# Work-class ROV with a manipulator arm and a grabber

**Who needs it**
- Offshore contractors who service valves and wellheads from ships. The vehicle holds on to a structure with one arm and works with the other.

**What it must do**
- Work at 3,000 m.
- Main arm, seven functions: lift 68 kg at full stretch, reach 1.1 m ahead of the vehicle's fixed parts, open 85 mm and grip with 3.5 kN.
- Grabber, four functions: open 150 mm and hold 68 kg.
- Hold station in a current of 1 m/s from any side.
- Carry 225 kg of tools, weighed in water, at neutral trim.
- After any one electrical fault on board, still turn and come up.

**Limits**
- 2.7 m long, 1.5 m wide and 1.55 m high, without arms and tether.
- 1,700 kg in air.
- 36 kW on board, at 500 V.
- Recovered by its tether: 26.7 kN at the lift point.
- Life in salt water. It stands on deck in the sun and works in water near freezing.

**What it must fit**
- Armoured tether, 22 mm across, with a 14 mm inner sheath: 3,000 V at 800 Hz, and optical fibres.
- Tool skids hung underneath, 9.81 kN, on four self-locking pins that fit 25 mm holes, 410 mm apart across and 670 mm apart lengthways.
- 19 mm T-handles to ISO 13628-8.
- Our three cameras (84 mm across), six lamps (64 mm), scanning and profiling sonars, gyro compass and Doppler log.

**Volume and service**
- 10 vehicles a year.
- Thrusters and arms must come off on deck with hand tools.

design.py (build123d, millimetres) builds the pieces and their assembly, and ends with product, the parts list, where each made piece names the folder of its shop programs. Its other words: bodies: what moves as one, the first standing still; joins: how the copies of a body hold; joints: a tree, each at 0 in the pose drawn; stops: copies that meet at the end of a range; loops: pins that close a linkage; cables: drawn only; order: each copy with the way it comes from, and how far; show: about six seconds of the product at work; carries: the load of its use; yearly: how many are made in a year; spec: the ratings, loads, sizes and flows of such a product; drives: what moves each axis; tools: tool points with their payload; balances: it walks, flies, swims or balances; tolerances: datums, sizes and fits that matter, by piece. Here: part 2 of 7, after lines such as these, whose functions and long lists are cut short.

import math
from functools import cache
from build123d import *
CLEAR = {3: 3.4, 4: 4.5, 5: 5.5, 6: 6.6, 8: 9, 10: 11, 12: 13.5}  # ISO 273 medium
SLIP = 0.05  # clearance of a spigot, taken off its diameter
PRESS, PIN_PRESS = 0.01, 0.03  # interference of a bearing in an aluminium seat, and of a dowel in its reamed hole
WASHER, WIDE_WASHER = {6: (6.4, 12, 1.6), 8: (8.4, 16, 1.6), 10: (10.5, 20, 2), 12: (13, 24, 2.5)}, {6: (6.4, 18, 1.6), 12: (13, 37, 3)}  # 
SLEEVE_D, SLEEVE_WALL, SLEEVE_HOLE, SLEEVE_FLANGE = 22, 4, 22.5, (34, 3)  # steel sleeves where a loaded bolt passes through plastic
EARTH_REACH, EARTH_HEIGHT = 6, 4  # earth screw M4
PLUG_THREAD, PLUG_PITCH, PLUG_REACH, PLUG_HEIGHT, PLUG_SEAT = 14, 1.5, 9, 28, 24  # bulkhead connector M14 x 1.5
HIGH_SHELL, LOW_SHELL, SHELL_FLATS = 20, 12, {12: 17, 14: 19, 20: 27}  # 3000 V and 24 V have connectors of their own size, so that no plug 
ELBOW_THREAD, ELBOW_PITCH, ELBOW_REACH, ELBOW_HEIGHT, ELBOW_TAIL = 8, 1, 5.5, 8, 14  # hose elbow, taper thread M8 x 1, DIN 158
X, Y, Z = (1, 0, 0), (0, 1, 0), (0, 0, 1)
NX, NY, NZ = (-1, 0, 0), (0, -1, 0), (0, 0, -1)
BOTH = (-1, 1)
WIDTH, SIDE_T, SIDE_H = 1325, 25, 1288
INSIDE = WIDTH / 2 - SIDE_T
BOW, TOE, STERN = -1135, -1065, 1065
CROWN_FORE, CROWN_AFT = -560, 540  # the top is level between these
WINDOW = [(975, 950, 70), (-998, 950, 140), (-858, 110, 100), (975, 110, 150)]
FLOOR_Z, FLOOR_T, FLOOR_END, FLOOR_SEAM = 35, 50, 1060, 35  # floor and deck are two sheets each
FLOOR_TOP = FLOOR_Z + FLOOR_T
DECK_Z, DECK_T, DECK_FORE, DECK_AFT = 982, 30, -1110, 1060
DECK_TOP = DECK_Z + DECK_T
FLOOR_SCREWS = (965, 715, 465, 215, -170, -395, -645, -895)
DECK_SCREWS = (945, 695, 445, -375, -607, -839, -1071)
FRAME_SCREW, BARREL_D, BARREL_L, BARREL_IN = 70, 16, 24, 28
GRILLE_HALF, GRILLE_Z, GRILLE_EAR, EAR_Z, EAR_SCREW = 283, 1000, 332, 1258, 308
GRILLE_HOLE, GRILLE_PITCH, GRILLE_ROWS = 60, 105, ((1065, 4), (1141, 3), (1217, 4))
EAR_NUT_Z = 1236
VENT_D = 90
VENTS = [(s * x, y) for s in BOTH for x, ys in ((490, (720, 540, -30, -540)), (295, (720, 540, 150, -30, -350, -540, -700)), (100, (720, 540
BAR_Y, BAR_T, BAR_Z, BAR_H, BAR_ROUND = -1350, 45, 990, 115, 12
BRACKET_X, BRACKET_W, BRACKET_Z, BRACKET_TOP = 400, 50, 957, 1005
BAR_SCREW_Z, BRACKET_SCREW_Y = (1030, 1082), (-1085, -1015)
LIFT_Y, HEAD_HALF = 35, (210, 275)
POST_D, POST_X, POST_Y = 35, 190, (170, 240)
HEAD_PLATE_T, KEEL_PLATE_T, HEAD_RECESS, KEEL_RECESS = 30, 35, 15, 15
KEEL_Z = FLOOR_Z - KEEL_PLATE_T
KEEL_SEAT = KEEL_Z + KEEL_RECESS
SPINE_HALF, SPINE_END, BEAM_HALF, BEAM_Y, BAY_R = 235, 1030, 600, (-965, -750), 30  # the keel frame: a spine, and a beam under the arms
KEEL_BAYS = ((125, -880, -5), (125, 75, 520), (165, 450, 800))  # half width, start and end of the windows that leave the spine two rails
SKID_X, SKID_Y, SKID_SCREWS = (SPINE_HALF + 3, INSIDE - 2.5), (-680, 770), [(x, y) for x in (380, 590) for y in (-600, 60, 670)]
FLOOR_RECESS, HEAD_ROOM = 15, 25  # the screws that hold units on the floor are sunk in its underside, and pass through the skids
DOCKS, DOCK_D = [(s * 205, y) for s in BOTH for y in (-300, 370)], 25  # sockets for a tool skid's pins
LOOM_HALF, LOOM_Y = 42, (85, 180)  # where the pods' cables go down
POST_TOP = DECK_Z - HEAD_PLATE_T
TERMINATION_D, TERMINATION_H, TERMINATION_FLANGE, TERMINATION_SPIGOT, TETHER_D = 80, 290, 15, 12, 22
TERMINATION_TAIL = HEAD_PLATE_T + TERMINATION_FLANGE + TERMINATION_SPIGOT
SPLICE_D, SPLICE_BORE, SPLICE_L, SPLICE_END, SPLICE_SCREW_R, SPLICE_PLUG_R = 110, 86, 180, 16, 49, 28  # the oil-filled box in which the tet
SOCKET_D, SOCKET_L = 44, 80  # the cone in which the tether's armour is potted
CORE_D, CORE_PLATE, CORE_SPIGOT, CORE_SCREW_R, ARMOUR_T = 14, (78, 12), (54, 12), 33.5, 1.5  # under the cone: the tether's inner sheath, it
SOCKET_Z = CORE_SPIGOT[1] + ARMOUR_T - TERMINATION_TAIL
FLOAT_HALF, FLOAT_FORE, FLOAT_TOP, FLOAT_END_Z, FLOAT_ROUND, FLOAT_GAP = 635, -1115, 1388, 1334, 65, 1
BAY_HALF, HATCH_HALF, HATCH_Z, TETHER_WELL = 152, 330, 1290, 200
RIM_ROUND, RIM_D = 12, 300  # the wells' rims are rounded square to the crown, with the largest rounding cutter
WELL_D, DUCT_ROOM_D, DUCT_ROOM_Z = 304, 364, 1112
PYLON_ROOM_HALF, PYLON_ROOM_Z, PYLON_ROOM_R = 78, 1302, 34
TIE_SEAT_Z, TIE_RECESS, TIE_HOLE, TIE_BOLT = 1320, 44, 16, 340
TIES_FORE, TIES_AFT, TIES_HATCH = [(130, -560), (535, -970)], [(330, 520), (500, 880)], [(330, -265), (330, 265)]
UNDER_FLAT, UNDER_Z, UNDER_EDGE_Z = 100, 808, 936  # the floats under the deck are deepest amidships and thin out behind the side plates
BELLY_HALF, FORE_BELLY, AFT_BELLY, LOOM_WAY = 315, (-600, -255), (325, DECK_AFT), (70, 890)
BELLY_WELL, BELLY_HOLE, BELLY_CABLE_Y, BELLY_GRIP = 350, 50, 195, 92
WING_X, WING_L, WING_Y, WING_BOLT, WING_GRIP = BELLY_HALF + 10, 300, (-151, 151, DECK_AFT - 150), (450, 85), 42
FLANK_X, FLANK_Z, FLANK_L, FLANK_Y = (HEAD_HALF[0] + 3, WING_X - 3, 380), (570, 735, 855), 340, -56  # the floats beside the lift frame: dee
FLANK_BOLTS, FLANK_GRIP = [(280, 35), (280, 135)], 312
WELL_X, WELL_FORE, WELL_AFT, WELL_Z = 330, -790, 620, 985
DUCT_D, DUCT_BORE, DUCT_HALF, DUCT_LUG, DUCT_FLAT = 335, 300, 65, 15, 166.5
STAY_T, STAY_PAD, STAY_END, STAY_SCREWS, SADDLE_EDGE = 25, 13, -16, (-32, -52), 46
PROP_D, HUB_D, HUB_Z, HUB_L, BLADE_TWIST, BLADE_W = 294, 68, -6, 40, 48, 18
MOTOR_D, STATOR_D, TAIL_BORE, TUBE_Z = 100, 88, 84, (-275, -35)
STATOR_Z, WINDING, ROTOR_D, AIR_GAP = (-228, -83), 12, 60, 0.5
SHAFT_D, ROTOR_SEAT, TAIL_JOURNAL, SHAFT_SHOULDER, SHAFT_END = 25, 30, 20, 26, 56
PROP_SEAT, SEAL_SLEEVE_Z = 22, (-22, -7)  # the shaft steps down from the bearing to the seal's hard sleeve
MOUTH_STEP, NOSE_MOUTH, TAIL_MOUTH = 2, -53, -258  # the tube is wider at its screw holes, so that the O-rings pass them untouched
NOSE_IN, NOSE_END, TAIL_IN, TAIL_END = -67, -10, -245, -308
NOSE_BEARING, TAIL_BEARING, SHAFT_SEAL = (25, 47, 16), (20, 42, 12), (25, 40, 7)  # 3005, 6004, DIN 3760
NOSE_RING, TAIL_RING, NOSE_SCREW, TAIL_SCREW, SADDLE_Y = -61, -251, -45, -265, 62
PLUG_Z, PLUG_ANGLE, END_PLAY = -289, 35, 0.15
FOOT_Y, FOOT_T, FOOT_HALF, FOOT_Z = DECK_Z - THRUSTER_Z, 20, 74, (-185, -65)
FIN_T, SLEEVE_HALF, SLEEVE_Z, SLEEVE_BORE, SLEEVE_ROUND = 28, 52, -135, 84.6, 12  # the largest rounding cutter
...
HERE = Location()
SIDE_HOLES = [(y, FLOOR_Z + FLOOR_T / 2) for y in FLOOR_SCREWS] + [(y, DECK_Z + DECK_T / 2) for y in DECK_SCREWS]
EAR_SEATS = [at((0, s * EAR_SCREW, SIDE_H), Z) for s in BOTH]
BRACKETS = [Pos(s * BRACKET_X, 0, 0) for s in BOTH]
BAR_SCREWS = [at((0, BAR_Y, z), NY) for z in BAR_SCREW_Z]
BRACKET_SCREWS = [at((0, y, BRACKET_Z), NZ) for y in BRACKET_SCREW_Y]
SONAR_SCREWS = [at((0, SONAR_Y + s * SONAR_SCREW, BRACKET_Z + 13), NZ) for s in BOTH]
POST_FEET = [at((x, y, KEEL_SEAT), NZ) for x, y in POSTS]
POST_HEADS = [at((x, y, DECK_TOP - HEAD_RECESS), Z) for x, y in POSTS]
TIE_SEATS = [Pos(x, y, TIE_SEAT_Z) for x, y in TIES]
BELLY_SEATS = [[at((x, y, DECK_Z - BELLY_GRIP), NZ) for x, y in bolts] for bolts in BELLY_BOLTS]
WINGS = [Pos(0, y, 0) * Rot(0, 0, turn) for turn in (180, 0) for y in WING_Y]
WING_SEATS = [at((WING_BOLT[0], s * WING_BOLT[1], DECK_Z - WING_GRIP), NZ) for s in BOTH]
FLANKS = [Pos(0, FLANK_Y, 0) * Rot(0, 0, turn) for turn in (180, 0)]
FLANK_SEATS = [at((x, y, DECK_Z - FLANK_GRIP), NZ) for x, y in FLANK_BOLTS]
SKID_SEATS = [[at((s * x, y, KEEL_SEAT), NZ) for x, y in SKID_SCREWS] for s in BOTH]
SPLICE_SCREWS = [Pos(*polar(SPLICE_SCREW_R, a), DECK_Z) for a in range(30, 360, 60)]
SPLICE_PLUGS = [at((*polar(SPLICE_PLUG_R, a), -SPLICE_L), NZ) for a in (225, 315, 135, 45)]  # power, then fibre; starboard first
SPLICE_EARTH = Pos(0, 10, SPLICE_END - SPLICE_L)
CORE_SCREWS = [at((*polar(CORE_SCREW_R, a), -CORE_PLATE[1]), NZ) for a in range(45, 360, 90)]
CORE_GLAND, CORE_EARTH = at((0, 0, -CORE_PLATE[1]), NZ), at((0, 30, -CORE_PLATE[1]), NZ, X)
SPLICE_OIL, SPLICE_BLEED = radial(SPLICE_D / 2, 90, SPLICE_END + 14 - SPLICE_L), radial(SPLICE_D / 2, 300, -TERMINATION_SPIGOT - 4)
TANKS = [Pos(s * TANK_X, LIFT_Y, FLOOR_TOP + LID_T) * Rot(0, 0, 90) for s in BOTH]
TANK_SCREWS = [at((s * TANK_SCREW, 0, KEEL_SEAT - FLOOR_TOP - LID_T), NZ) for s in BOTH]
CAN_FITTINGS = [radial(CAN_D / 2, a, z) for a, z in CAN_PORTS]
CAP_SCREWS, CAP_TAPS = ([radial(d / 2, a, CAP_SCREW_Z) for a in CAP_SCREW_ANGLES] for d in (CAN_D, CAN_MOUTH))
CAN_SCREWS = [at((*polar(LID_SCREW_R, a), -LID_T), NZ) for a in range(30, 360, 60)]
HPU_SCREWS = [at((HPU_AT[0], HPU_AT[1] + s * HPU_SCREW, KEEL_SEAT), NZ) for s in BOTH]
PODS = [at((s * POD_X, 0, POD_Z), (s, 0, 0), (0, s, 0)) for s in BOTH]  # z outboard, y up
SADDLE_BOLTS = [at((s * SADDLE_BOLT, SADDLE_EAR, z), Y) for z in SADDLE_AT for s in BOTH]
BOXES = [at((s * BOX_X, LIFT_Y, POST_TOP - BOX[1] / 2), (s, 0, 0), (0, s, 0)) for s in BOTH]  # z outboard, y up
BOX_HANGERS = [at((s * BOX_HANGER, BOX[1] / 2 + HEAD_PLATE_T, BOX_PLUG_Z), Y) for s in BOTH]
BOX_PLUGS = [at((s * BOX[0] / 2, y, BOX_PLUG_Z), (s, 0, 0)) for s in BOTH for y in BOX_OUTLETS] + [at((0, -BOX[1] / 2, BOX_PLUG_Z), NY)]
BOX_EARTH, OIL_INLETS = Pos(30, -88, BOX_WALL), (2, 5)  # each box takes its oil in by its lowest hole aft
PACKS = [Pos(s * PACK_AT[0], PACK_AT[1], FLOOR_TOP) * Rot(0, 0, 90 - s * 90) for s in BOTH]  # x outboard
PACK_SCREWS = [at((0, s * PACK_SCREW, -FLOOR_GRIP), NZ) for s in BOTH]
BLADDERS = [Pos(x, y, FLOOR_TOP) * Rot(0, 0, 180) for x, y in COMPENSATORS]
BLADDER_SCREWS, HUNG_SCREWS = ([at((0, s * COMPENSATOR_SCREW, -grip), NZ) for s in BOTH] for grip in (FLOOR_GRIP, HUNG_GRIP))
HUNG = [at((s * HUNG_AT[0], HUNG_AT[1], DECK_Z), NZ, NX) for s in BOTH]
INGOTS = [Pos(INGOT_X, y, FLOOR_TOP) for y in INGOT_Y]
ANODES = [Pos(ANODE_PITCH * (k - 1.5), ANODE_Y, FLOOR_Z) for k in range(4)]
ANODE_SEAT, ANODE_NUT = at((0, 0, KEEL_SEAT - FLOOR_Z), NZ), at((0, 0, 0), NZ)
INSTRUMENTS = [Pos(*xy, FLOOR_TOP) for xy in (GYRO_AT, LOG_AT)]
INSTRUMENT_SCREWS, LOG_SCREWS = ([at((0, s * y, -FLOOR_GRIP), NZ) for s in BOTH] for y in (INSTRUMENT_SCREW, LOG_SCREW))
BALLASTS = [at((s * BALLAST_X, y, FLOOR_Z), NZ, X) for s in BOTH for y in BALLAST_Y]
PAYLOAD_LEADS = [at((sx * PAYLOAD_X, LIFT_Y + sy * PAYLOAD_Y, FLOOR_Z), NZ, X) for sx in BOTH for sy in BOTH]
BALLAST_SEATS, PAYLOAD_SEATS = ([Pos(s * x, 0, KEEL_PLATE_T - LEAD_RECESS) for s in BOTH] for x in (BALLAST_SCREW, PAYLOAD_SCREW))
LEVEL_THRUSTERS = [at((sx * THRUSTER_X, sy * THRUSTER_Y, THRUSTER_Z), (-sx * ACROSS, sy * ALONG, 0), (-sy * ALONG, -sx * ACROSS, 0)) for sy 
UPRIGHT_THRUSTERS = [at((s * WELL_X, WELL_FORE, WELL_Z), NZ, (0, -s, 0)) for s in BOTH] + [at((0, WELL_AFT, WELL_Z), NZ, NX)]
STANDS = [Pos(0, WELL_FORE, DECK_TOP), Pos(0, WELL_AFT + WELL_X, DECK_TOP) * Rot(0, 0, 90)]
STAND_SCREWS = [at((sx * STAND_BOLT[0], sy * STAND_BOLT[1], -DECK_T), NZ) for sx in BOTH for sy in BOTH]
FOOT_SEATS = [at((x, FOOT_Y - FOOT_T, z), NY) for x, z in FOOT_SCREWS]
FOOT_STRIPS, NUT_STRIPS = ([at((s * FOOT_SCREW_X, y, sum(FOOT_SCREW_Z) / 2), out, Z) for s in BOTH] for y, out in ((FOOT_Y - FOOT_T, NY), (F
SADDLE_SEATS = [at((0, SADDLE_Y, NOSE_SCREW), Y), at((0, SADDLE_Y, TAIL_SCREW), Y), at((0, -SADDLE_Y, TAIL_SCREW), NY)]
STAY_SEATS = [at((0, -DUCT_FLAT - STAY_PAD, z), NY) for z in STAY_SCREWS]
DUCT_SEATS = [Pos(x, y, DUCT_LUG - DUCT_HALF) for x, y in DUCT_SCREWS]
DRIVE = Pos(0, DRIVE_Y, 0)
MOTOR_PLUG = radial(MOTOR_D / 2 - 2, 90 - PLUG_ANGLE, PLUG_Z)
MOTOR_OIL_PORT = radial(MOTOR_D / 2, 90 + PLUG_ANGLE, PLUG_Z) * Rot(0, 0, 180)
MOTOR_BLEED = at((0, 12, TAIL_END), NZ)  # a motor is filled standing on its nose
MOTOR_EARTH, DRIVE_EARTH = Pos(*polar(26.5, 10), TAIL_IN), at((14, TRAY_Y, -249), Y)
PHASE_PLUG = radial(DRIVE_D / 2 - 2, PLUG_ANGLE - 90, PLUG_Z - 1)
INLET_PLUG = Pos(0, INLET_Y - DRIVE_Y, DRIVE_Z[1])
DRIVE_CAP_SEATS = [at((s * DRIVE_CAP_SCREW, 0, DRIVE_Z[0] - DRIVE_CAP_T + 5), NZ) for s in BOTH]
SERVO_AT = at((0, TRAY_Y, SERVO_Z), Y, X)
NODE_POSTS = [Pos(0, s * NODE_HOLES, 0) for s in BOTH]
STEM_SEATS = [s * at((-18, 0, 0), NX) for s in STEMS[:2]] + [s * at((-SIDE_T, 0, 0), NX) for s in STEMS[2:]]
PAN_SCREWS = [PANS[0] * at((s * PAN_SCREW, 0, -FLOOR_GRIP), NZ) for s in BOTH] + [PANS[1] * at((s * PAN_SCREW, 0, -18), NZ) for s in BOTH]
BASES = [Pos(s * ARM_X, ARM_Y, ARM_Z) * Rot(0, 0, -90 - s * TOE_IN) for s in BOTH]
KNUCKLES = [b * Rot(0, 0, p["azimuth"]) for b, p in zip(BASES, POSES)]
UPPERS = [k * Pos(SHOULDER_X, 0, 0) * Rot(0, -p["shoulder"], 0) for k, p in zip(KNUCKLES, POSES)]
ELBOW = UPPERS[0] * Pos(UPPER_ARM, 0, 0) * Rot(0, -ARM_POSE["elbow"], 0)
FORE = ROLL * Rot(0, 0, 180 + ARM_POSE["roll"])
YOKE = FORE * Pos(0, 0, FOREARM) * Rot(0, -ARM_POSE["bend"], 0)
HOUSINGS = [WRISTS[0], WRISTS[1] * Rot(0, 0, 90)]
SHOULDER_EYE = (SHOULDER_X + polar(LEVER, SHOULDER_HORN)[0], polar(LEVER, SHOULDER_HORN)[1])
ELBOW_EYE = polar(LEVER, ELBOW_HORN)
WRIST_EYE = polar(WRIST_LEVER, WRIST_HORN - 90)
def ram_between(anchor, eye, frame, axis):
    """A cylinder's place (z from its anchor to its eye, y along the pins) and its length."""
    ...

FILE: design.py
RAMS = [ram_between(point(b, -ANCHOR), point(k, 0, LEVER), b, Z) for b, k in zip(BASES, KNUCKLES)]
RAMS += [ram_between(point(u, SHOULDER_ANCHOR), point(k, SHOULDER_EYE[0], 0, SHOULDER_EYE[1]), u, NY) for u, k in zip(UPPERS, KNUCKLES)]
RAMS += [ram_between(point(UPPERS[0], UPPER_ARM - ANCHOR), point(ELBOW, ELBOW_EYE[0], 0, ELBOW_EYE[1]), ELBOW, Y)]
RAMS += [ram_between(point(FORE, z=FOREARM - WRIST_ANCHOR), point(YOKE, WRIST_EYE[0], 0, WRIST_EYE[1]), FORE, Y)]
BARRELS, EYES = [r for r, _ in RAMS], [r * Pos(0, 0, length) for r, length in RAMS]
RAM_SIZES = [BIG_RAM] * 5 + [SMALL_RAM]
SENSED = (0, 2, 4, 1, 3)  # the large cylinders: the main arm's, then the grabber's
PIN_SEAT = at((0, -PIN_GRIP / 2, 0), NY)
UPPER_ARM_PINS = (0, SHOULDER_ANCHOR, UPPER_ARM - ANCHOR, UPPER_ARM)
ARM_PIVOTS = [UPPERS[0] * Pos(x, 0, 0) for x in UPPER_ARM_PINS] + [FORE * Pos(0, 0, FOREARM - z) for z in (WRIST_ANCHOR, 0)]
ARM_PIVOTS += [UPPERS[1] * Pos(x, 0, 0) for x in (0, SHOULDER_ANCHOR, *GRABBER_PINS)]
BASE_PINS = [Pos(x, 0, BASE_HALF - PIN_SINK) for x in (0, -ANCHOR)]
BASE_SEATS = [at((x, y, KEEL_SEAT - ARM_Z), NZ) for x, y in BASE_BOLTS]
KNUCKLE_BUSHES = [at((0, 0, s * TONGUE), (0, 0, s)) for s in BOTH] + [at((SHOULDER_X, s * TONGUE, 0), (0, s, 0)) for s in BOTH]
ELBOW_BUSHES = [at((0, s * TONGUE, 0), (0, s, 0)) for s in BOTH]
YOKE_BUSHES = [at((0, s * WRIST_TONGUE, 0), (0, s, 0)) for s in BOTH]
PLATES = [Pos(0, s * (FORK + PLATE_T) / 2, 0) for s in BOTH]
ARM_COVER_SEATS, GRABBER_COVER_SEATS = ([at((x, 0, 9 - PLATE_HALF), NZ) for x in xs] for xs in (ARM_COVER_SCREWS, GRABBER_COVER_SCREWS))
ELBOW_SEATS = [at((x, y, SADDLE_UNDER), NZ) for x, y in SADDLE_SCREWS]
ROLL_COVER_SEATS = [at((*polar(ROLL_SCREW_R, a), ROLL_Z[0] - ROLL_COVER_T + 8.5), NZ) for a in (22.5 + 45 * k for k in range(8))]
STOP_SEATS = [radial(ROLL_BORE / 2 + 16, 90, z) for z in STOP_SCREWS]
VANE_SEATS = [at((VANE_SCREW_X, VANE_ROOT + VANE_GRIP, sum(VANE_Z) / 2 + k * VANE_SCREW_PITCH), Y) for k in range(-2, 3)]
CHAMBER_ENDS = [at((0, 0, VANE_Z[0]), Z), at((0, 0, VANE_Z[1]), NZ)]
ROLL_PORTS = [radial(ROLL_D / 2, 90 + s * ROLL_PORT, sum(VANE_Z) / 2) for s in BOTH]
STOP_PLUG, STOP_DOWEL_AT = (radial(r, 90, sum(VANE_Z) / 2) for r in (ROLL_D / 2, ROLL_BORE / 2 - STOP_DOWEL_IN))
FOREARM_SEATS = [radial(ROLL_END / 2 + 15, a, FOREARM_SCREW) for a in (90, 270)]
GEROTOR_SEATS = [Pos(*polar(GEROTOR_SCREW, a), GEROTOR_Z[1] - 14) for a in range(45, 360, 90)]
WRIST_PORT, WRIST_DRAIN = radial(WRIST_D / 2, 0, SWIVEL_Z), radial(WRIST_D / 2, -45, WRIST_DRAIN_Z)
FEED_PORTS, MOTOR_PORTS = [radial(WRIST_D / 2, a, -WRIST_FLANGE / 2) for a, _ in FEEDS], [Pos(*polar(r, a), GEROTOR_Z[0]) for a, r in FEEDS]
FEED_ELBOWS = [[h * p * Rot(0, 0, turn) for p, turn in zip(FEED_PORTS, turns)] for h, turns in zip(HOUSINGS, ((-55, -45, 55), (-50, -50, -50)))]
MOTOR_DOWEL_AT = Pos(-GEROTOR_SCREW, 0, GEROTOR_Z[0])
WRIST_SEATS = [at((*polar(WRIST_SCREW_R, a), 6.5 - WRIST_FLANGE), NZ) for a in WRIST_SCREWS]
WRIST_DOWEL_AT = Pos(-WRIST_SCREW_R, 0, 0)
PALM_SEATS = [Pos(x, y, PALM_T) for x, y in PALM_SCREWS]


def pack_main(x, y, line):
    """Pressure (line 0) and tank run through a valve pack from side to side; the ends that aren't used are capped."""
    return at((x * PACK_MAINS, y * PACK_HALF[1], PACK_MAINS_Z[line]), (0, y, 0))


def box_plugs(k):
    return [p for n, p in enumerate(BOX_PLUGS) if n != OIL_INLETS[k]]


def ram_mouth(ram):
    return RAM_BOTTOM + PISTON_L + ram["stroke"] + GLAND_L


def ram_ports(ram):
    return [radial(ram["outside"] / 2, 0, z) for z in (RAM_BOTTOM + 5, ram_mouth(ram) - GLAND_L + 1)]


RAM_PORTS = [[b * p * Rot(0, 0, turn) for p in ram_ports(r)] for b, r, turn in zip(BARRELS, RAM_SIZES, (0, 0, 180, 180, 0, 0))]
SENSORS = [BARRELS[k] * Rot(0, 0, turn) for k, turn in zip((*SENSED, 5), (0, 108, 108, 0, 108, 0))]


def heel_bushes(ram):
    return [at((0, s * (ram["outside"] / 2 - 3 - HEEL_BUSH_L), 0), (0, s, 0)) for s in BOTH]


def sensor_span(ram):
    """The travel of the piston's magnet, and some more at each end."""
    return RAM_BOTTOM + 4 - SENSOR_OVER, RAM_BOTTOM + 4 + ram["stroke"] + SENSOR_OVER


def piston_top(ram):
    """The piston's front face, from the rod's eye."""
    return RAM_BOTTOM + PISTON_L - ram["shut"]


def spread(frames, places):
    return [f * p for f in frames for p in places]


def on_level(places, z, out=Z):
    return [at((*point(p)[:2], z), out) for p in places]


def lifted(places, by):
    return [p * Pos(0, 0, by) for p in places]


FLOOR_SLEEVES = on_level(POST_FEET + spread(BASES, BASE_SEATS) + spread(TANKS, TANK_SCREWS) + HPU_SCREWS, FLOOR_Z)
FLOOR_FIXINGS = spread(PACKS, PACK_SCREWS) + spread(BLADDERS, BLADDER_SCREWS) + spread(INSTRUMENTS[:1], INSTRUMENT_SCREWS) + spread(INSTRUMENTS[1:], LOG_SCREWS) + PAN_SCREWS[:2]


# ---------------------------------------------------------------- frame
def side_plate(hand):  # too tall for the router, so cut by laser with square edges
    with BuildPart() as p:
        slab(outline((TOE, 0, 12), (STERN, 0, 45), (STERN, 1250, 30), (CROWN_AFT, SIDE_H, 1500), (GRILLE_EAR, SIDE_H), (GRILLE_EAR, EAR_Z), (GRILLE_HALF, EAR_Z, 9),
                     (GRILLE_HALF, GRILLE_Z, 12), (-GRILLE_HALF, GRILLE_Z, 12), (-GRILLE_HALF, EAR_Z, 9), (-GRILLE_EAR, EAR_Z), (-GRILLE_EAR, SIDE_H),
                     (CROWN_FORE, SIDE_H, 1500), (BOW, 1250, 70), (BOW, 960, 600), (-1000, 250, 50), (TOE, 178, 40)), Plane.YZ, -SIDE_T / 2, SIDE_T / 2)
        slab(outline(*WINDOW), Plane.YZ, -SIDE_T, SIDE_T, CUT)
        countersunk([at((hand * SIDE_T / 2, y, z), (hand, 0, 0)) for y, z in SIDE_HOLES + [LAMP_LOW]], 10, SIDE_T)
        drilled([at((SIDE_T / 2, s * EAR_SCREW, EAR_NUT_Z), X) for s in BOTH], BARREL_D + 0.2, SIDE_T)
        drilled(on_level(EAR_SEATS, EAR_Z), CLEAR[8], 45)
    return p.part


def make_starboard_plate():
    return side_plate(-1)


def make_port_plate():
    return side_plate(1)


def make_grille():
    half, ear = GRILLE_HALF - 2, GRILLE_EAR - 2
    with BuildPart() as p:
        slab(outline((-half, GRILLE_Z + 2, 12), (half, GRILLE_Z + 2, 12), (half, EAR_Z, 9), (ear, EAR_Z), (ear, SIDE_H), (-ear, SIDE_H), (-ear, EAR_Z), (-half, EAR_Z, 9)),
             Plane.YZ, -SIDE_T / 2, SIDE_T / 2)
        drilled([at((SIDE_T / 2, (k - (count - 1) / 2) * GRILLE_PITCH, z), X) for z, count in GRILLE_ROWS for k in range(count)], GRILLE_HOLE, SIDE_T)
        countersunk(EAR_SEATS, 8, SIDE_H - EAR_Z)
    return p.part


def between(places, start, end):
    return [p for p in places if start < p.position.Y < end]


def sheet_between_sides(start, end, z, t, screws):
    """A sheet from side plate to side plate, with the holes for the frame screws; a barrel nut stands on its hole's floor, level with its screw."""
    slab(oblong(-INSIDE, INSIDE, start, end), Plane.XY, z, z + t)
    drilled(between([at((s * INSIDE, y, z + t / 2), (s, 0, 0)) for s in BOTH for y in screws], start, end), CLEAR[10], FRAME_SCREW - SIDE_T + 5)
    drilled(between([Pos(s * (INSIDE - BARREL_IN), y, z + t) for s in BOTH for y in screws], start, end), BARREL_D + 0.2, (t + BARREL_L) / 2)


def floor(start, end):
    def here(places):
        return between(on_level(places, FLOOR_TOP), start, end)

    with BuildPart() as p:
        sheet_between_sides(start, end, FLOOR_Z, FLOOR_T, FLOOR_SCREWS)
        drilled(here(Pos(x, y) for x, y in VENTS), VENT_D, FLOOR_T)
        slotted(here(Pos(x, y) for x, y in DOCKS), DOCK_D, FLOOR_Z, FLOOR_TOP)
        slotted(here(FLOOR_SLEEVES), SLEEVE_HOLE, FLOOR_Z, FLOOR_TOP)
        counterbored(between(FLOOR_FIXINGS, start, end), 10, FLOOR_T, FLOOR_RECESS, WASHER[10][1])
        drilled(here(sum(SKID_SEATS, []) + spread(PAYLOAD_LEADS, PAYLOAD_SEATS)), 10, FLOOR_T)  # M10
        if here(INGOTS):
            drilled(here(INSTRUMENTS[1:]), LOG_D + 4, FLOOR_T)
            drilled(here(INGOTS + spread(BALLASTS, BALLAST_SEATS)), 10, FLOOR_T)  # M10
            slab(oblong(-2 * ANODE_PITCH - 5, 2 * ANODE_PITCH + 5, ANODE_Y - ANODE[1] / 2 - 8, 2 * FLOOR_END, 10), Plane.XY, FLOOR_Z, FLOOR_TOP, CUT)
    return p.part


def make_fore_floor():
    return floor(-FLOOR_END, FLOOR_SEAM)


def make_aft_floor():
    return floor(FLOOR_SEAM, FLOOR_END)


def deck(start, end):
    def here(places, z=DECK_TOP):
        return between(on_level(places, z), start, end)

    with BuildPart() as p:
        sheet_between_sides(start, end, DECK_Z, DECK_T, DECK_SCREWS)
        for well in between(UPRIGHT_THRUSTERS, start, end):
            slab(belt((0, 0, DUCT_ROOM_D / 2), (30, INLET_Y + 2, 24), (-30, INLET_Y + 2, 24)), Plane(well), WELL_Z - DECK_TOP, WELL_Z - DECK_Z, CUT)
        slab(oblong(-LOOM_HALF - 68, LOOM_HALF + 68, -LOOM_Y[1] - 10, LOOM_Y[1] + 10, 30), Plane.XY, DECK_Z, DECK_TOP, CUT)
        slotted(between(POST_HEADS, start, end), SLEEVE_HOLE, DECK_Z, DECK_TOP)
        drilled(between(POST_HEADS, start, end), SLEEVE_FLANGE[0] + 6, 0, HEAD_RECESS)
        drilled(here(TIE_SEATS + spread(PODS, SADDLE_BOLTS) + sum(BELLY_SEATS, []) + spread(WINGS, WING_SEATS) + spread(FLANKS, FLANK_SEATS)), 12, DECK_T)  # M12
        if brackets := here(spread(BRACKETS, BRACKET_SCREWS)):
            drilled(brackets, 10, DECK_T)  # M10
        drilled(here(spread(LEVEL_THRUSTERS, FOOT_SEATS)), FOOT_SLEEVE[0] + 0.2, DECK_T)
        for strip in between(spread(LEVEL_THRUSTERS, NUT_STRIPS), start, end):
            slab(strip_plan(1), Plane(strip), 0, NUT_STRIP_T, CUT)
        drilled(here(spread(STANDS, STAND_SCREWS)), SLEEVE_HOLE, DECK_T)
        counterbored(here(STEM_SEATS[:2] + PAN_SCREWS[2:] + spread(HUNG, HUNG_SCREWS), DECK_Z + HUNG_GRIP), 10, DECK_T, DECK_T, WASHER[10][1])
    return p.part


def make_fore_deck():
    return deck(DECK_FORE, 0)


def make_aft_deck():
    return deck(0, DECK_AFT)


def make_front_bar():
    with BuildPart() as p:
        slab(oblong(-WIDTH / 2, WIDTH / 2, BAR_Z, BAR_Z + BAR_H, BAR_ROUND + 2), SIDEWAYS, -BAR_Y - BAR_T, -BAR_Y)
        fillet(p.faces().sort_by(Axis.Y)[0].edges(), BAR_ROUND)
        countersunk(spread(BRACKETS, BAR_SCREWS), 8, BAR_T)
    return p.part


def make_bar_bracket():
    face, tail = BAR_Y + BAR_T, BRACKET_SCREW_Y[1] + 22
    with BuildPart() as p:
        slab(outline((face, BAR_Z + 4), (face + 50, BRACKET_Z, 20), (tail, BRACKET_Z, 8), (tail, DECK_Z), (DECK_FORE - 25, DECK_Z, 11), (DECK_FORE - 25, BRACKET_TOP, 8),
                     (face + 32, BRACKET_TOP, 11), (face + 32, BAR_Z + BAR_H - 6, 8), (face, BAR_Z + BAR_H - 6)), Plane.YZ, -BRACKET_W / 2, BRACKET_W / 2)
        tapped([s * Pos(0, 0, -BAR_T) for s in BAR_SCREWS], 8, 15)
        drilled(BRACKET_SCREWS, CLEAR[10], DECK_Z - BRACKET_Z)
        counterbored(SONAR_SCREWS, 8, BRACKET_TOP - BRACKET_Z, 13)
    return p.part


# ---------------------------------------------------------------- lift frame
def make_lift_post():
    with BuildPart() as p:
        peg([HERE], POST_D, POST_TOP - FLOOR_TOP)
        tapped([at((0, 0, 0), NZ), Pos(0, 0, POST_TOP - FLOOR_TOP)], 12, 20)
    return p.part


def sleeve(d, wall, length):
    with BuildPart() as p:
        peg([HERE], d, length)
        drilled([at((0, 0, 0), NZ)], d - 2 * wall, length)
    return p.part


def make_floor_sleeve():
    return sleeve(SLEEVE_D, SLEEVE_WALL, FLOOR_T)


def make_deck_sleeve():  # it stands on the head frame, so that the lift passes the deck by
    foot, (flange, rise) = HEAD_RECESS - DECK_T, SLEEVE_FLANGE
    with BuildPart() as p:
        turned((CLEAR[12], foot), (SLEEVE_D, foot, -0.5), (SLEEVE_D, 0), (flange, 0, -0.3), (flange, rise, -0.5), (CLEAR[12], rise))
    return p.part


def make_keel_frame():  # it carries arms, tanks, power unit and tool skid
    half = [(BEAM_HALF, BEAM_Y[0], BAY_R), (BEAM_HALF, BEAM_Y[1], BAY_R), (SPINE_HALF, BEAM_Y[1], 2 * BAY_R), (SPINE_HALF, SPINE_END, BAY_R)]
    with BuildPart() as p:
        slab(outline(*half, *[(-x, y, r) for x, y, r in half[::-1]]), Plane.XY, KEEL_Z, FLOOR_Z)
        for side, start, end in KEEL_BAYS:
            slab(oblong(-side, side, start, end, BAY_R), Plane.XY, KEEL_Z, FLOOR_Z, CUT)
        counterbored(spread(TANKS, TANK_SCREWS) + spread(ANODES, [ANODE_SEAT]), 10, KEEL_PLATE_T, KEEL_RECESS)
        counterbored(POST_FEET + HPU_SCREWS + spread(BASES, BASE_SEATS), 12, KEEL_PLATE_T, KEEL_RECESS)
        drilled([Pos(x, y, FLOOR_Z) for x, y in DOCKS], DOCK_D, KEEL_PLATE_T)
    return p.part


def skid(k):  # the vehicle lands on them
    span = sorted((2 * k - 1) * x for x in SKID_X)
    with BuildPart() as p:
        slab(oblong(*span, *SKID_Y, BAY_R), Plane.XY, KEEL_Z, FLOOR_Z)
        drilled([Pos(x, y, FLOOR_Z) for x, y in VENTS if span[0] < x < span[1] and y > SKID_Y[0]], VENT_D, KEEL_PLATE_T)
        for lead in PAYLOAD_LEADS[2 * k:2 * k + 2]:
            slab(lead_plan(PAYLOAD_LEAD, LEAD_ROOM), Plane(lead), 0, KEEL_PLATE_T, CUT)
        counterbored(SKID_SEATS[k], 10, KEEL_PLATE_T, KEEL_RECESS, WASHER[10][1])
        if k:
            drilled([Pos(*LOG_AT, FLOOR_Z)], LOG_WINDOW, KEEL_PLATE_T)
            drilled([p for p in on_level(FLOOR_FIXINGS, FLOOR_Z) if p.position.X > span[0]], HEAD_ROOM, KEEL_PLATE_T)
    return p.part


def make_starboard_skid():
    return skid(0)


def make_port_skid():
    return skid(1)


def make_head_frame():
    with BuildPart() as p:
        slab(oblong(-HEAD_HALF[0], HEAD_HALF[0], LIFT_Y - HEAD_HALF[1], LIFT_Y + HEAD_HALF[1], BAY_R), Plane.XY, POST_TOP, DECK_Z)
        drilled(on_level(POST_FEET, DECK_Z), CLEAR[12], HEAD_PLATE_T)
        for s in BOTH:
            slab(oblong(-LOOM_HALF, LOOM_HALF, s * LOOM_Y[0], s * LOOM_Y[1], 20), Plane.XY, POST_TOP, DECK_Z, CUT)
        drilled([Pos(0, 0, DECK_Z)], TERMINATION_D + 2, HEAD_PLATE_T)
        drilled(SPLICE_SCREWS, CLEAR[6], HEAD_PLATE_T)
        countersunk(spread(BOXES, BOX_HANGERS), 8, HEAD_PLATE_T)
    return p.part

def make_termination():  # the head frame lies on its flange, so that no thread carries the lift
    spigot, under = SPLICE_BORE - SLIP, -HEAD_PLATE_T - TERMINATION_FLANGE
    with BuildPart() as p:
        turned((TETHER_D + 3, SOCKET_Z + SOCKET_L), (SOCKET_D, SOCKET_Z), (CORE_SPIGOT[0], SOCKET_Z), (CORE_SPIGOT[0], -TERMINATION_TAIL, -1),
               (spigot, -TERMINATION_TAIL, -1), *groove(spigot, under - TERMINATION_SPIGOT / 2, 1), (spigot, under),
               (SPLICE_D, under, -0.5), (SPLICE_D, -HEAD_PLATE_T, -0.5), (TERMINATION_D, -HEAD_PLATE_T), (TERMINATION_D, TERMINATION_H - 80), (60, TERMINATION_H - 80),
               (60, TERMINATION_H - 40), (TERMINATION_D, TERMINATION_H - 40), (TERMINATION_D, TERMINATION_H - 25), (56, TERMINATION_H),
               (40, TERMINATION_H, -1), (40, TERMINATION_H - 30), (TETHER_D + 3, TERMINATION_H - 30))
        drilled(on_level(SPLICE_SCREWS, -HEAD_PLATE_T), CLEAR[6], TERMINATION_FLANGE)
        tapped(on_level(CORE_SCREWS, -TERMINATION_TAIL, NZ), 5, 8)
    return p.part


def make_gland_plate():  # it shuts the socket off from the oil, and its spigot clamps the armour's turned-out ends, which earths them
    (d, t), spigot, rise = CORE_PLATE, CORE_SPIGOT[0] - SLIP, CORE_SPIGOT[1]
    with BuildPart() as p:
        turned((0, -t), (d, -t, -0.5), (d, 0, -0.5), (spigot, 0), *groove(spigot, rise / 2, 1), (spigot, rise, -0.8), (0, rise))
        drilled([CORE_GLAND], HIGH_SHELL, t + rise)  # M20 x 1.5
        drilled(CORE_SCREWS, CLEAR[5], t)
        tapped([CORE_EARTH], 4, EARTH_REACH)
    return p.part


def make_termination_box():
    with BuildPart() as p:
        turned((0, -SPLICE_L), (SPLICE_D, -SPLICE_L, -1), (SPLICE_D, 0, -0.5), (SPLICE_BORE, 0, -1), (SPLICE_BORE, SPLICE_END - SPLICE_L), (0, SPLICE_END - SPLICE_L))
        tapped(on_level(SPLICE_SCREWS, 0), 6, 15)
        drilled(SPLICE_PLUGS[:2], HIGH_SHELL, SPLICE_END)
        drilled(SPLICE_PLUGS[2:], PLUG_THREAD, SPLICE_END)
        tapped([SPLICE_EARTH], 4, EARTH_REACH)
        drilled([SPLICE_OIL, SPLICE_BLEED], ELBOW_THREAD, 15)
    return p.part


def float_block(hand, profile):
    """A section's blank, from the keel line out, with the edges of the crown rounded."""
    with BuildPart(mode=Mode.PRIVATE) as p:
        slab(outline(*profile), Plane.YZ, hand * FLOAT_GAP, hand * FLOAT_HALF)
        rim = [e for e in p.edges() if min(v.Z for v in e.vertices()) >= FLOAT_END_Z
               and any(abs(a - b) < 1e-3 for a, b in ((abs(e.center().X), FLOAT_HALF), (e.center().Y, FLOAT_FORE), (e.center().Y, DECK_AFT)))]
        fillet(rim, FLOAT_ROUND)
    return p.part


def tie_holes(hand, ties):
    seats = [Pos(hand * x, y, TIE_SEAT_Z) for x, y in ties]
    drilled(seats, TIE_HOLE, TIE_SEAT_Z - DECK_TOP)
    drilled(seats, TIE_RECESS, 0, FLOAT_TOP - TIE_SEAT_Z)


def float_profile(way, end, crown):
    return [(way * BAY_HALF, DECK_TOP), (end, DECK_TOP), (end, FLOAT_END_Z), (crown, FLOAT_TOP), (way * BAY_HALF, FLOAT_TOP)]


def pylon_room(way):
    """Its span along y, its top and its depth from the keel line"""
    if way < 0:
        return (WELL_FORE - PYLON_ROOM_HALF, WELL_FORE + PYLON_ROOM_HALF), PYLON_ROOM_Z, WELL_X
    return (WELL_AFT, WELL_AFT + WELL_X + STAND_HALF + 4), PYLON_ROOM_Z - 6, PYLON_ROOM_HALF


def on_fore_crown(x, y):
    """A place on the face that falls toward the bow."""
    grade = (FLOAT_TOP - FLOAT_END_Z) / (CROWN_FORE - FLOAT_FORE)
    return Pos(x, y, FLOAT_TOP + grade * (y - CROWN_FORE)) * Rot(math.degrees(math.atan(grade)), 0, 0)


def rim(d):
    """What rounding takes off the rim of a hole in the face z = 0."""
    with BuildPart(mode=Mode.PRIVATE) as p:
        turned((0, -RIM_ROUND - 1), (d, -RIM_ROUND - 1), (d, 0, RIM_ROUND), (d + 3 * RIM_ROUND, 0), (d + 3 * RIM_ROUND, 1), (0, 1))
    return p.part


def float_section(hand, way, end, crown, well, ties):
    with BuildPart() as p:
        add(float_block(hand, float_profile(way, end, crown)))
        slab(oblong(-WIDTH, WIDTH, -HATCH_HALF - FLOAT_GAP, HATCH_HALF + FLOAT_GAP), Plane.XY, HATCH_Z, FLOAT_TOP, CUT)
        drilled([Pos(*well, FLOAT_TOP)], WELL_D, FLOAT_TOP - DECK_TOP)
        if way < 0:
            add(on_fore_crown(*well) * rim(RIM_D), mode=CUT)
        drilled([Pos(*well, DUCT_ROOM_Z)], DUCT_ROOM_D, DUCT_ROOM_Z - DECK_TOP)
        span, top, depth = pylon_room(way)
        slab(oblong(*span, DECK_Z - PYLON_ROOM_R, top, PYLON_ROOM_R), Plane.YZ, 0, hand * depth, CUT)
        tie_holes(hand, ties + [(x, y) for x, y in TIES_HATCH if y * way > 0])
    return p.part


def make_fore_port_float():
    return float_section(1, -1, FLOAT_FORE, CROWN_FORE, (WELL_X, WELL_FORE), TIES_FORE)


def make_fore_starboard_float():
    return float_section(-1, -1, FLOAT_FORE, CROWN_FORE, (-WELL_X, WELL_FORE), TIES_FORE)


def make_aft_port_float():
    return float_section(1, 1, DECK_AFT, CROWN_AFT, (0, WELL_AFT), TIES_AFT)


def make_aft_starboard_float():
    return float_section(-1, 1, DECK_AFT, CROWN_AFT, (0, WELL_AFT), TIES_AFT)


def make_float_hatch():
    with BuildPart() as p:
        add(float_block(1, [(-HATCH_HALF, HATCH_Z), (HATCH_HALF, HATCH_Z), (HATCH_HALF, FLOAT_TOP), (-HATCH_HALF, FLOAT_TOP)]))
        drilled([Pos(0, 0, FLOAT_TOP)], TETHER_WELL, FLOAT_TOP - HATCH_Z)
        add(Pos(0, 0, FLOAT_TOP) * rim(TETHER_WELL), mode=CUT)
        tie_holes(1, TIES_HATCH)
    return p.part


def underside(x):
    return x, UNDER_Z + (UNDER_EDGE_Z - UNDER_Z) * (x - UNDER_FLAT) / (FLOAT_HALF - UNDER_FLAT)


def belly_section(loom_way=False):
    half = [underside(UNDER_FLAT), underside(BELLY_HALF), (BELLY_HALF, DECK_Z), *[(LOOM_WAY[0], DECK_Z), LOOM_WAY] * loom_way]
    return half + [(-x, z) for x, z in half[::-1]]


def wing_section():
    return [underside(WING_X), underside(FLOAT_HALF), (FLOAT_HALF, DECK_Z), (WING_X, DECK_Z)]


def flank_profile():
    (deep, shallow, _), end = FLANK_Z, FLANK_L / 2
    return [(-end, shallow), (0, shallow, 12), (0, deep), (end, deep), (end, DECK_Z), (-end, DECK_Z)]


def bolt_seats(seats):
    drilled(seats, TIE_HOLE, FLANK_GRIP)
    drilled(seats, TIE_RECESS, 0, DECK_Z - UNDER_Z)


def under_float(section, span, seats):
    slab(outline(*section), SIDEWAYS, -span[1], -span[0])
    bolt_seats(seats)


def make_fore_belly_float():  # the cables to the bow pass over it
    with BuildPart() as p:
        under_float(belly_section(loom_way=True), FORE_BELLY, BELLY_SEATS[0])
    return p.part


def make_aft_belly_float():
    with BuildPart() as p:
        under_float(belly_section(), AFT_BELLY, BELLY_SEATS[1])
        drilled([Pos(0, WELL_AFT, DECK_Z)], BELLY_WELL, DECK_Z - UNDER_Z)
        drilled([Pos(0, WELL_AFT + BELLY_CABLE_Y, DECK_Z), *on_level(spread(STANDS[1:], STAND_SCREWS), DECK_Z)], BELLY_HOLE, DECK_Z - UNDER_Z)
    return p.part


def make_wing_float():
    with BuildPart() as p:
        under_float(wing_section(), (-WING_L / 2, WING_L / 2), WING_SEATS)
    return p.part


def make_flank_float():
    with BuildPart() as p:
        slab(outline(*flank_profile()), Plane.YZ, FLANK_X[0], FLANK_X[2])
        slab(oblong(-FLANK_L, FLANK_L, FLANK_Z[2], DECK_Z), Plane.YZ, *FLANK_X[1:], CUT)
        bolt_seats(FLANK_SEATS)
    return p.part


# ---------------------------------------------------------------- thruster
def cap_screw_holes(d, z):
    return [radial(d / 2, a, z) for a in (90, 270)]


def plug_port(places, depth, above=5):
    """A spot face and thread for a bulkhead connector, and the wires' hole behind it."""
    drilled(places, PLUG_SEAT, 0, above)
    tapped(places, PLUG_THREAD, PLUG_REACH, PLUG_PITCH, depth)


def make_motor_tube():
    with BuildPart() as p:
        turned((TAIL_BORE + MOUTH_STEP, TUBE_Z[0], -0.5), (MOTOR_D, TUBE_Z[0], -0.5), (MOTOR_D, TUBE_Z[1], -0.5), (STATOR_D + MOUTH_STEP, TUBE_Z[1], -0.5), (STATOR_D + MOUTH_STEP, NOSE_MOUTH),
               (STATOR_D, NOSE_MOUTH - 3), (STATOR_D, STATOR_Z[0]), (TAIL_BORE, STATOR_Z[0]), (TAIL_BORE, TAIL_MOUTH + 3), (TAIL_BORE + MOUTH_STEP, TAIL_MOUTH))
        drilled(cap_screw_holes(MOTOR_D, NOSE_SCREW) + cap_screw_holes(MOTOR_D, TAIL_SCREW), CLEAR[8], 12)
    return p.part


def make_motor_nose():
    spigot, seal, bore, seat = STATOR_D - SLIP, NOSE_END - SHAFT_SEAL[2], NOSE_BEARING[1] - PRESS, NOSE_IN + NOSE_BEARING[2]
    with BuildPart() as p:
        turned((bore, NOSE_IN, -0.5), (spigot, NOSE_IN, -0.8), *groove(spigot, NOSE_RING, 1), (spigot, NOSE_MOUTH), (spigot + MOUTH_STEP, NOSE_MOUTH + 1), (spigot + MOUTH_STEP, TUBE_Z[1]),
               (MOTOR_D, TUBE_Z[1], -0.5), (MOTOR_D, TUBE_Z[1] + 5), (HUB_D, NOSE_END), (SHAFT_SEAL[1], NOSE_END, -0.8), (SHAFT_SEAL[1], seal), (SHAFT_D + 8, seal), (SHAFT_D + 8, seal - 5), (41, seal - 5), (41, seat), (bore, seat))
        tapped(cap_screw_holes(STATOR_D + MOUTH_STEP, NOSE_SCREW), 8, 11.5)
    return p.part


def make_motor_tail():
    spigot, bore, seat = TAIL_BORE - SLIP, TAIL_BEARING[1] - PRESS, TAIL_IN - TAIL_BEARING[2]
    with BuildPart() as p:
        turned((0, TAIL_END), (MOTOR_D - 30, TAIL_END), (MOTOR_D, TAIL_END + 6, 5), (MOTOR_D, TUBE_Z[0], -0.5), (spigot + MOUTH_STEP, TUBE_Z[0]), (spigot + MOUTH_STEP, TAIL_MOUTH - 1), (spigot, TAIL_MOUTH),
               *groove(spigot, TAIL_RING, 1), (spigot, TAIL_IN, -0.8), (bore, TAIL_IN, -0.5), (bore, seat), (35, seat), (35, seat - 6), (0, seat - 6))
        tapped(cap_screw_holes(TAIL_BORE + MOUTH_STEP, TAIL_SCREW), 8, 9.5)
        tapped([MOTOR_BLEED], ELBOW_THREAD, ELBOW_REACH + 2, ELBOW_PITCH, seat - 6 - TAIL_END)
        plug_port([MOTOR_PLUG], 24)
        drilled([Pos(*polar(30, 90 - PLUG_ANGLE), TAIL_IN)], 10, TAIL_IN - PLUG_Z)
        tapped([MOTOR_OIL_PORT], ELBOW_THREAD, ELBOW_REACH + 2, ELBOW_PITCH, 24)
        drilled([Pos(*polar(30, 90 + PLUG_ANGLE), TAIL_IN)], 6, TAIL_IN - PLUG_Z)
        tapped([MOTOR_EARTH], 4, EARTH_REACH)
    return p.part


def make_propeller_shaft():
    end = TAIL_IN - TAIL_BEARING[2]
    with BuildPart() as p:
        turned((0, end), (TAIL_JOURNAL, end, -0.8), (TAIL_JOURNAL, TAIL_IN + END_PLAY), (26, TAIL_IN + END_PLAY), (26, TAIL_IN + 4), (ROTOR_SEAT - SLIP, TAIL_IN + 4, -0.8), (ROTOR_SEAT - SLIP, STATOR_Z[1]),
               (36, STATOR_Z[1]), (36, NOSE_IN - 6), (ROTOR_SEAT, NOSE_IN - 6), (ROTOR_SEAT, NOSE_IN), (SHAFT_D, NOSE_IN), (SHAFT_D, NOSE_IN + NOSE_BEARING[2] + 0.5),
               (SHAFT_D - 1, NOSE_IN + NOSE_BEARING[2] + 2), (SHAFT_D - 1, SEAL_SLEEVE_Z[0]), (PROP_SEAT, SEAL_SLEEVE_Z[0]), (PROP_SEAT, SHAFT_SHOULDER, -1), (13, SHAFT_SHOULDER), (13, SHAFT_SHOULDER + 4), (16, SHAFT_SHOULDER + 4), (16, SHAFT_END, -1.3), (0, SHAFT_END))
        drilled([at((PROP_SEAT / 2, 0, 0), X)], 8, PROP_SEAT)
    return p.part


def make_propeller():
    with BuildPart() as p:
        for k in range(3):
            edge = oblong(HUB_D / 2 - 12, PROP_D / 2 - 0.3, -BLADE_W / 2, BLADE_W / 2)
            loft([Pos(0, 0, HUB_Z + 2 + (HUB_L - 4) * n / 6) * Rot(0, 0, 120 * k + BLADE_TWIST * n / 6) * edge for n in range(7)])
        turned((0, HUB_Z), (HUB_D, HUB_Z, -1), (HUB_D - 6, HUB_Z + HUB_L, -1.5), (0, HUB_Z + HUB_L))
        drilled([at((0, 0, HUB_Z), NZ)], PROP_SEAT + 0.2, SHAFT_SHOULDER - HUB_Z)
        drilled([Pos(0, 0, HUB_Z + HUB_L)], 17, HUB_L)
        slab(oblong(-26, 26, -4.1, 4.1), Plane.XY, HUB_Z, 4.5, CUT)  # the drive pin's slot
    return p.part


def duct_section():
    """A foil of (diameter, z): straight at the lug's end, tapering toward the other."""
    return [(DUCT_BORE + 14, -DUCT_HALF, 2), (DUCT_D, -DUCT_HALF), (DUCT_D, 0, 500), (DUCT_D - 10, DUCT_HALF, 2), (DUCT_BORE + 10, DUCT_HALF, 2),
            (DUCT_BORE, DUCT_HALF - 28, 100), (DUCT_BORE, 28 - DUCT_HALF, 80)]


def make_duct():
    ear = [(62, 169, -11), (30, DUCT_SCREWS[0][1], 10)]
    with BuildPart() as p:
        slab(belt((0, 0, DUCT_D / 2 - SLIP), *ear, (0, 196, -12), *[(-x, y, r) for x, y, r in ear[::-1]]), Plane.XY, -DUCT_HALF, DUCT_LUG - DUCT_HALF)
        drilled([HERE], DUCT_D - 8, DUCT_HALF)
        turned(*duct_section())
        slab(oblong(-DUCT_D, DUCT_D, -DUCT_D, -DUCT_FLAT), Plane.XY, -DUCT_HALF, DUCT_HALF, CUT)  # the stay's seat
        drilled([s * Pos(0, 0, -STAY_PAD) for s in STAY_SEATS], 6, 20)  # M6
        drilled(DUCT_SEATS, CLEAR[8], DUCT_LUG)
    return p.part


def make_stay():
    back, end = -DUCT_FLAT - STAY_PAD, TUBE_Z[0] + 1
    with BuildPart() as p:
        slab(outline((-DUCT_FLAT, STAY_END), (back, STAY_END - 4), (back, -DUCT_HALF - 20, 25), (-SADDLE_Y, TAIL_SCREW + 22, 12), (-SADDLE_Y, end), (-SADDLE_EDGE, end),
                     (-SADDLE_EDGE, TAIL_SCREW + 45), (-DUCT_FLAT, -DUCT_HALF - 7, 12)), Plane.YZ, -STAY_T / 2, STAY_T / 2)
        drilled([HERE], MOTOR_D, -TAIL_END)
        drilled(SADDLE_SEATS[2:], CLEAR[8], 20)
        countersunk(STAY_SEATS, 6, STAY_PAD)
    return p.part


def make_pylon():
    end, belly, under = TUBE_Z[0] + 1, DRIVE_Y - SLEEVE_HALF, FOOT_Y - FOOT_T
    with BuildPart() as p:
        slab(outline((SADDLE_EDGE, TUBE_Z[1]), (SADDLE_Y, TUBE_Z[1]), (SADDLE_Y, -95, 25), (belly - 10, -DUCT_HALF), (FOOT_Y, -DUCT_HALF), (FOOT_Y, FOOT_Z[0]), (under, FOOT_Z[0]),
                     (under, SLEEVE_Z, 11), (belly - 2, SLEEVE_Z, 11), (belly - 2, end + 12, 8), (SADDLE_Y + 40, TAIL_SCREW + 17, 60), (SADDLE_Y, TAIL_SCREW + 19, 11),
                     (SADDLE_Y, end), (SADDLE_EDGE, end)), Plane.YZ, -FOOT_HALF, FOOT_HALF)
        half = [(FIN_T / 2, 0), (FIN_T / 2, belly), (SLEEVE_HALF, belly, SLEEVE_ROUND), (SLEEVE_HALF, under), (FOOT_HALF, under), (FOOT_HALF, FOOT_Y)]
        slab(outline(*half, *[(-x, *rest) for x, *rest in half[::-1]]), Plane.XY, end, TUBE_Z[1], KEEP)
        drilled([HERE], MOTOR_D, -TAIL_END)
        drilled([DRIVE * Pos(0, 0, DRIVE_Z[1])], SLEEVE_BORE, -TAIL_END)
        drilled([DRIVE * INLET_PLUG], 25, 0, -DRIVE_Z[1])
        drilled(DUCT_SEATS, CLEAR[8], 45)
        drilled(SADDLE_SEATS[:2], CLEAR[8], 20)
        drilled(FOOT_SEATS, FOOT_SLEEVE[0] + 0.2, FOOT_T)
    return p.part


def make_drive_tube():
    with BuildPart() as p:
        turned((DRIVE_BORE, DRIVE_Z[0], -1), (DRIVE_D, DRIVE_Z[0], -0.5), (DRIVE_D, DRIVE_Z[1], -1), (0, DRIVE_Z[1]), (0, DRIVE_Z[1] - DRIVE_END_T), (DRIVE_BORE, DRIVE_Z[1] - DRIVE_END_T))
        tapped([INLET_PLUG], PLUG_THREAD, PLUG_REACH, PLUG_PITCH, DRIVE_END_T)
        tapped([Pos(x, y - DRIVE_Y, DRIVE_Z[1]) for x, y in DUCT_SCREWS], 8, 10)
        tapped(on_level(DRIVE_CAP_SEATS, DRIVE_Z[0], NZ), 5, 11)
    return p.part


def make_drive_cap():
    spigot, back, inner = DRIVE_BORE - SLIP, DRIVE_Z[0] - DRIVE_CAP_T, DRIVE_Z[0] + DRIVE_SPIGOT
    with BuildPart() as p:
        turned((0, back), (DRIVE_D, back, -1), (DRIVE_D, DRIVE_Z[0], -0.5), (spigot, DRIVE_Z[0]), *groove(spigot, DRIVE_Z[0] + DRIVE_SPIGOT / 2, 1), (spigot, inner),
               (DRIVE_BORE - TRAY_PLAY, inner + 2), (DRIVE_BORE - TRAY_PLAY, TRAY_END, -1), (0, TRAY_END))
        slab(oblong(-DRIVE_D, DRIVE_D, TRAY_Y, DRIVE_D), Plane.XY, inner + 4, TRAY_END, CUT)  # the drive's tray; its round back lies on the sea-cooled tube, in heat paste
        plug_port([PHASE_PLUG], DRIVE_D / 2 + 8)
        drilled([Pos(0, 0, inner + 4)], 10, inner + 4 - PLUG_Z + 1)
        counterbored(DRIVE_CAP_SEATS, 5, DRIVE_CAP_T, 5)
        tapped([SERVO_AT * n for n in NODE_POSTS], 3, 5.5)
        tapped([DRIVE_EARTH], 4, EARTH_REACH, pilot=9)
    return p.part


def make_node_board():
    with BuildPart() as p:
        slab(oblong(-NODE_BOARD[0] / 2, NODE_BOARD[0] / 2, -NODE_BOARD[1] / 2, NODE_BOARD[1] / 2), Plane.XY, 0, BOARD_T)
        drilled(on_level(NODE_POSTS, BOARD_T), 3.2, BOARD_T)
    return p.part


def make_foot_sleeve():  # through a level thruster's foot and the deck
    return sleeve(*FOOT_SLEEVE, FOOT_T + DECK_T - NUT_STRIP_T)


def make_short_foot_sleeve():
    return sleeve(*FOOT_SLEEVE, FOOT_T)


def strip_plan(more=0):
    with BuildSketch(mode=Mode.PRIVATE) as s:
        SlotOverall(STRIP_L + more, STRIP_W + more)
    return s.sketch


def strip(t, hole):
    with BuildPart() as p:
        slab(strip_plan(), Plane.XY, 0, t)
        drilled([Pos(z - sum(FOOT_SCREW_Z) / 2, 0, t) for z in FOOT_SCREW_Z], hole, t)
    return p.part


def make_foot_strip():
    return strip(FOOT_STRIP_T, CLEAR[10])


def make_nut_strip():
    return strip(NUT_STRIP_T, 10)  # M10


def make_thruster_stand():
    with BuildPart() as p:
        slab(oblong(-STAND_HALF, STAND_HALF, -FOOT_HALF, FOOT_HALF), Plane.XY, 0, STAND_H)
        slab(oblong(STAND_WALL - FOOT_HALF, FOOT_HALF - STAND_WALL, STAND_BASE, 2 * STAND_H, 12), Plane.YZ, -STAND_HALF, STAND_HALF, CUT)
        tapped([at((s * STAND_HALF, y, WELL_Z - z - DECK_TOP), (s, 0, 0)) for s in BOTH for y, z in FOOT_SCREWS], 10, 19)
        tapped(on_level(STAND_SCREWS, 0, NZ), 12, 17)
    return p.part


def make_stand_sleeve():
    return sleeve(SLEEVE_D, SLEEVE_WALL, DECK_T)


# ---------------------------------------------------------------- oil-filled cans: transformer tanks and the power unit
def make_can():
    with BuildPart() as p:
        turned((CAN_D, 0, -1), (CAN_D, CAN_L, -1), (CAN_BORE, CAN_L, -1), (CAN_BORE, CAP_SPIGOT + 1), (CAN_LAND, CAP_SPIGOT + 1), (CAN_LAND, CAP_COLLAR + 3), (CAN_MOUTH, CAP_COLLAR), (CAN_MOUTH, 0, -1))
        countersunk(CAP_SCREWS, 5, 12)
        tapped(on_level(CAN_SCREWS, CAN_L), 5, 10)
        drilled(CAN_FITTINGS, ELBOW_THREAD, 16)
    return p.part


def can_cover():
    spigot = CAN_BORE - 3 * SLIP
    turned((0, -LID_T), (CAN_D, -LID_T, -0.5), (CAN_D, 0, -1), (spigot, 0), *groove(spigot, LID_SPIGOT / 2, 1), (spigot, LID_SPIGOT, -1), (0, LID_SPIGOT))
    countersunk(CAN_SCREWS, 5, LID_T)
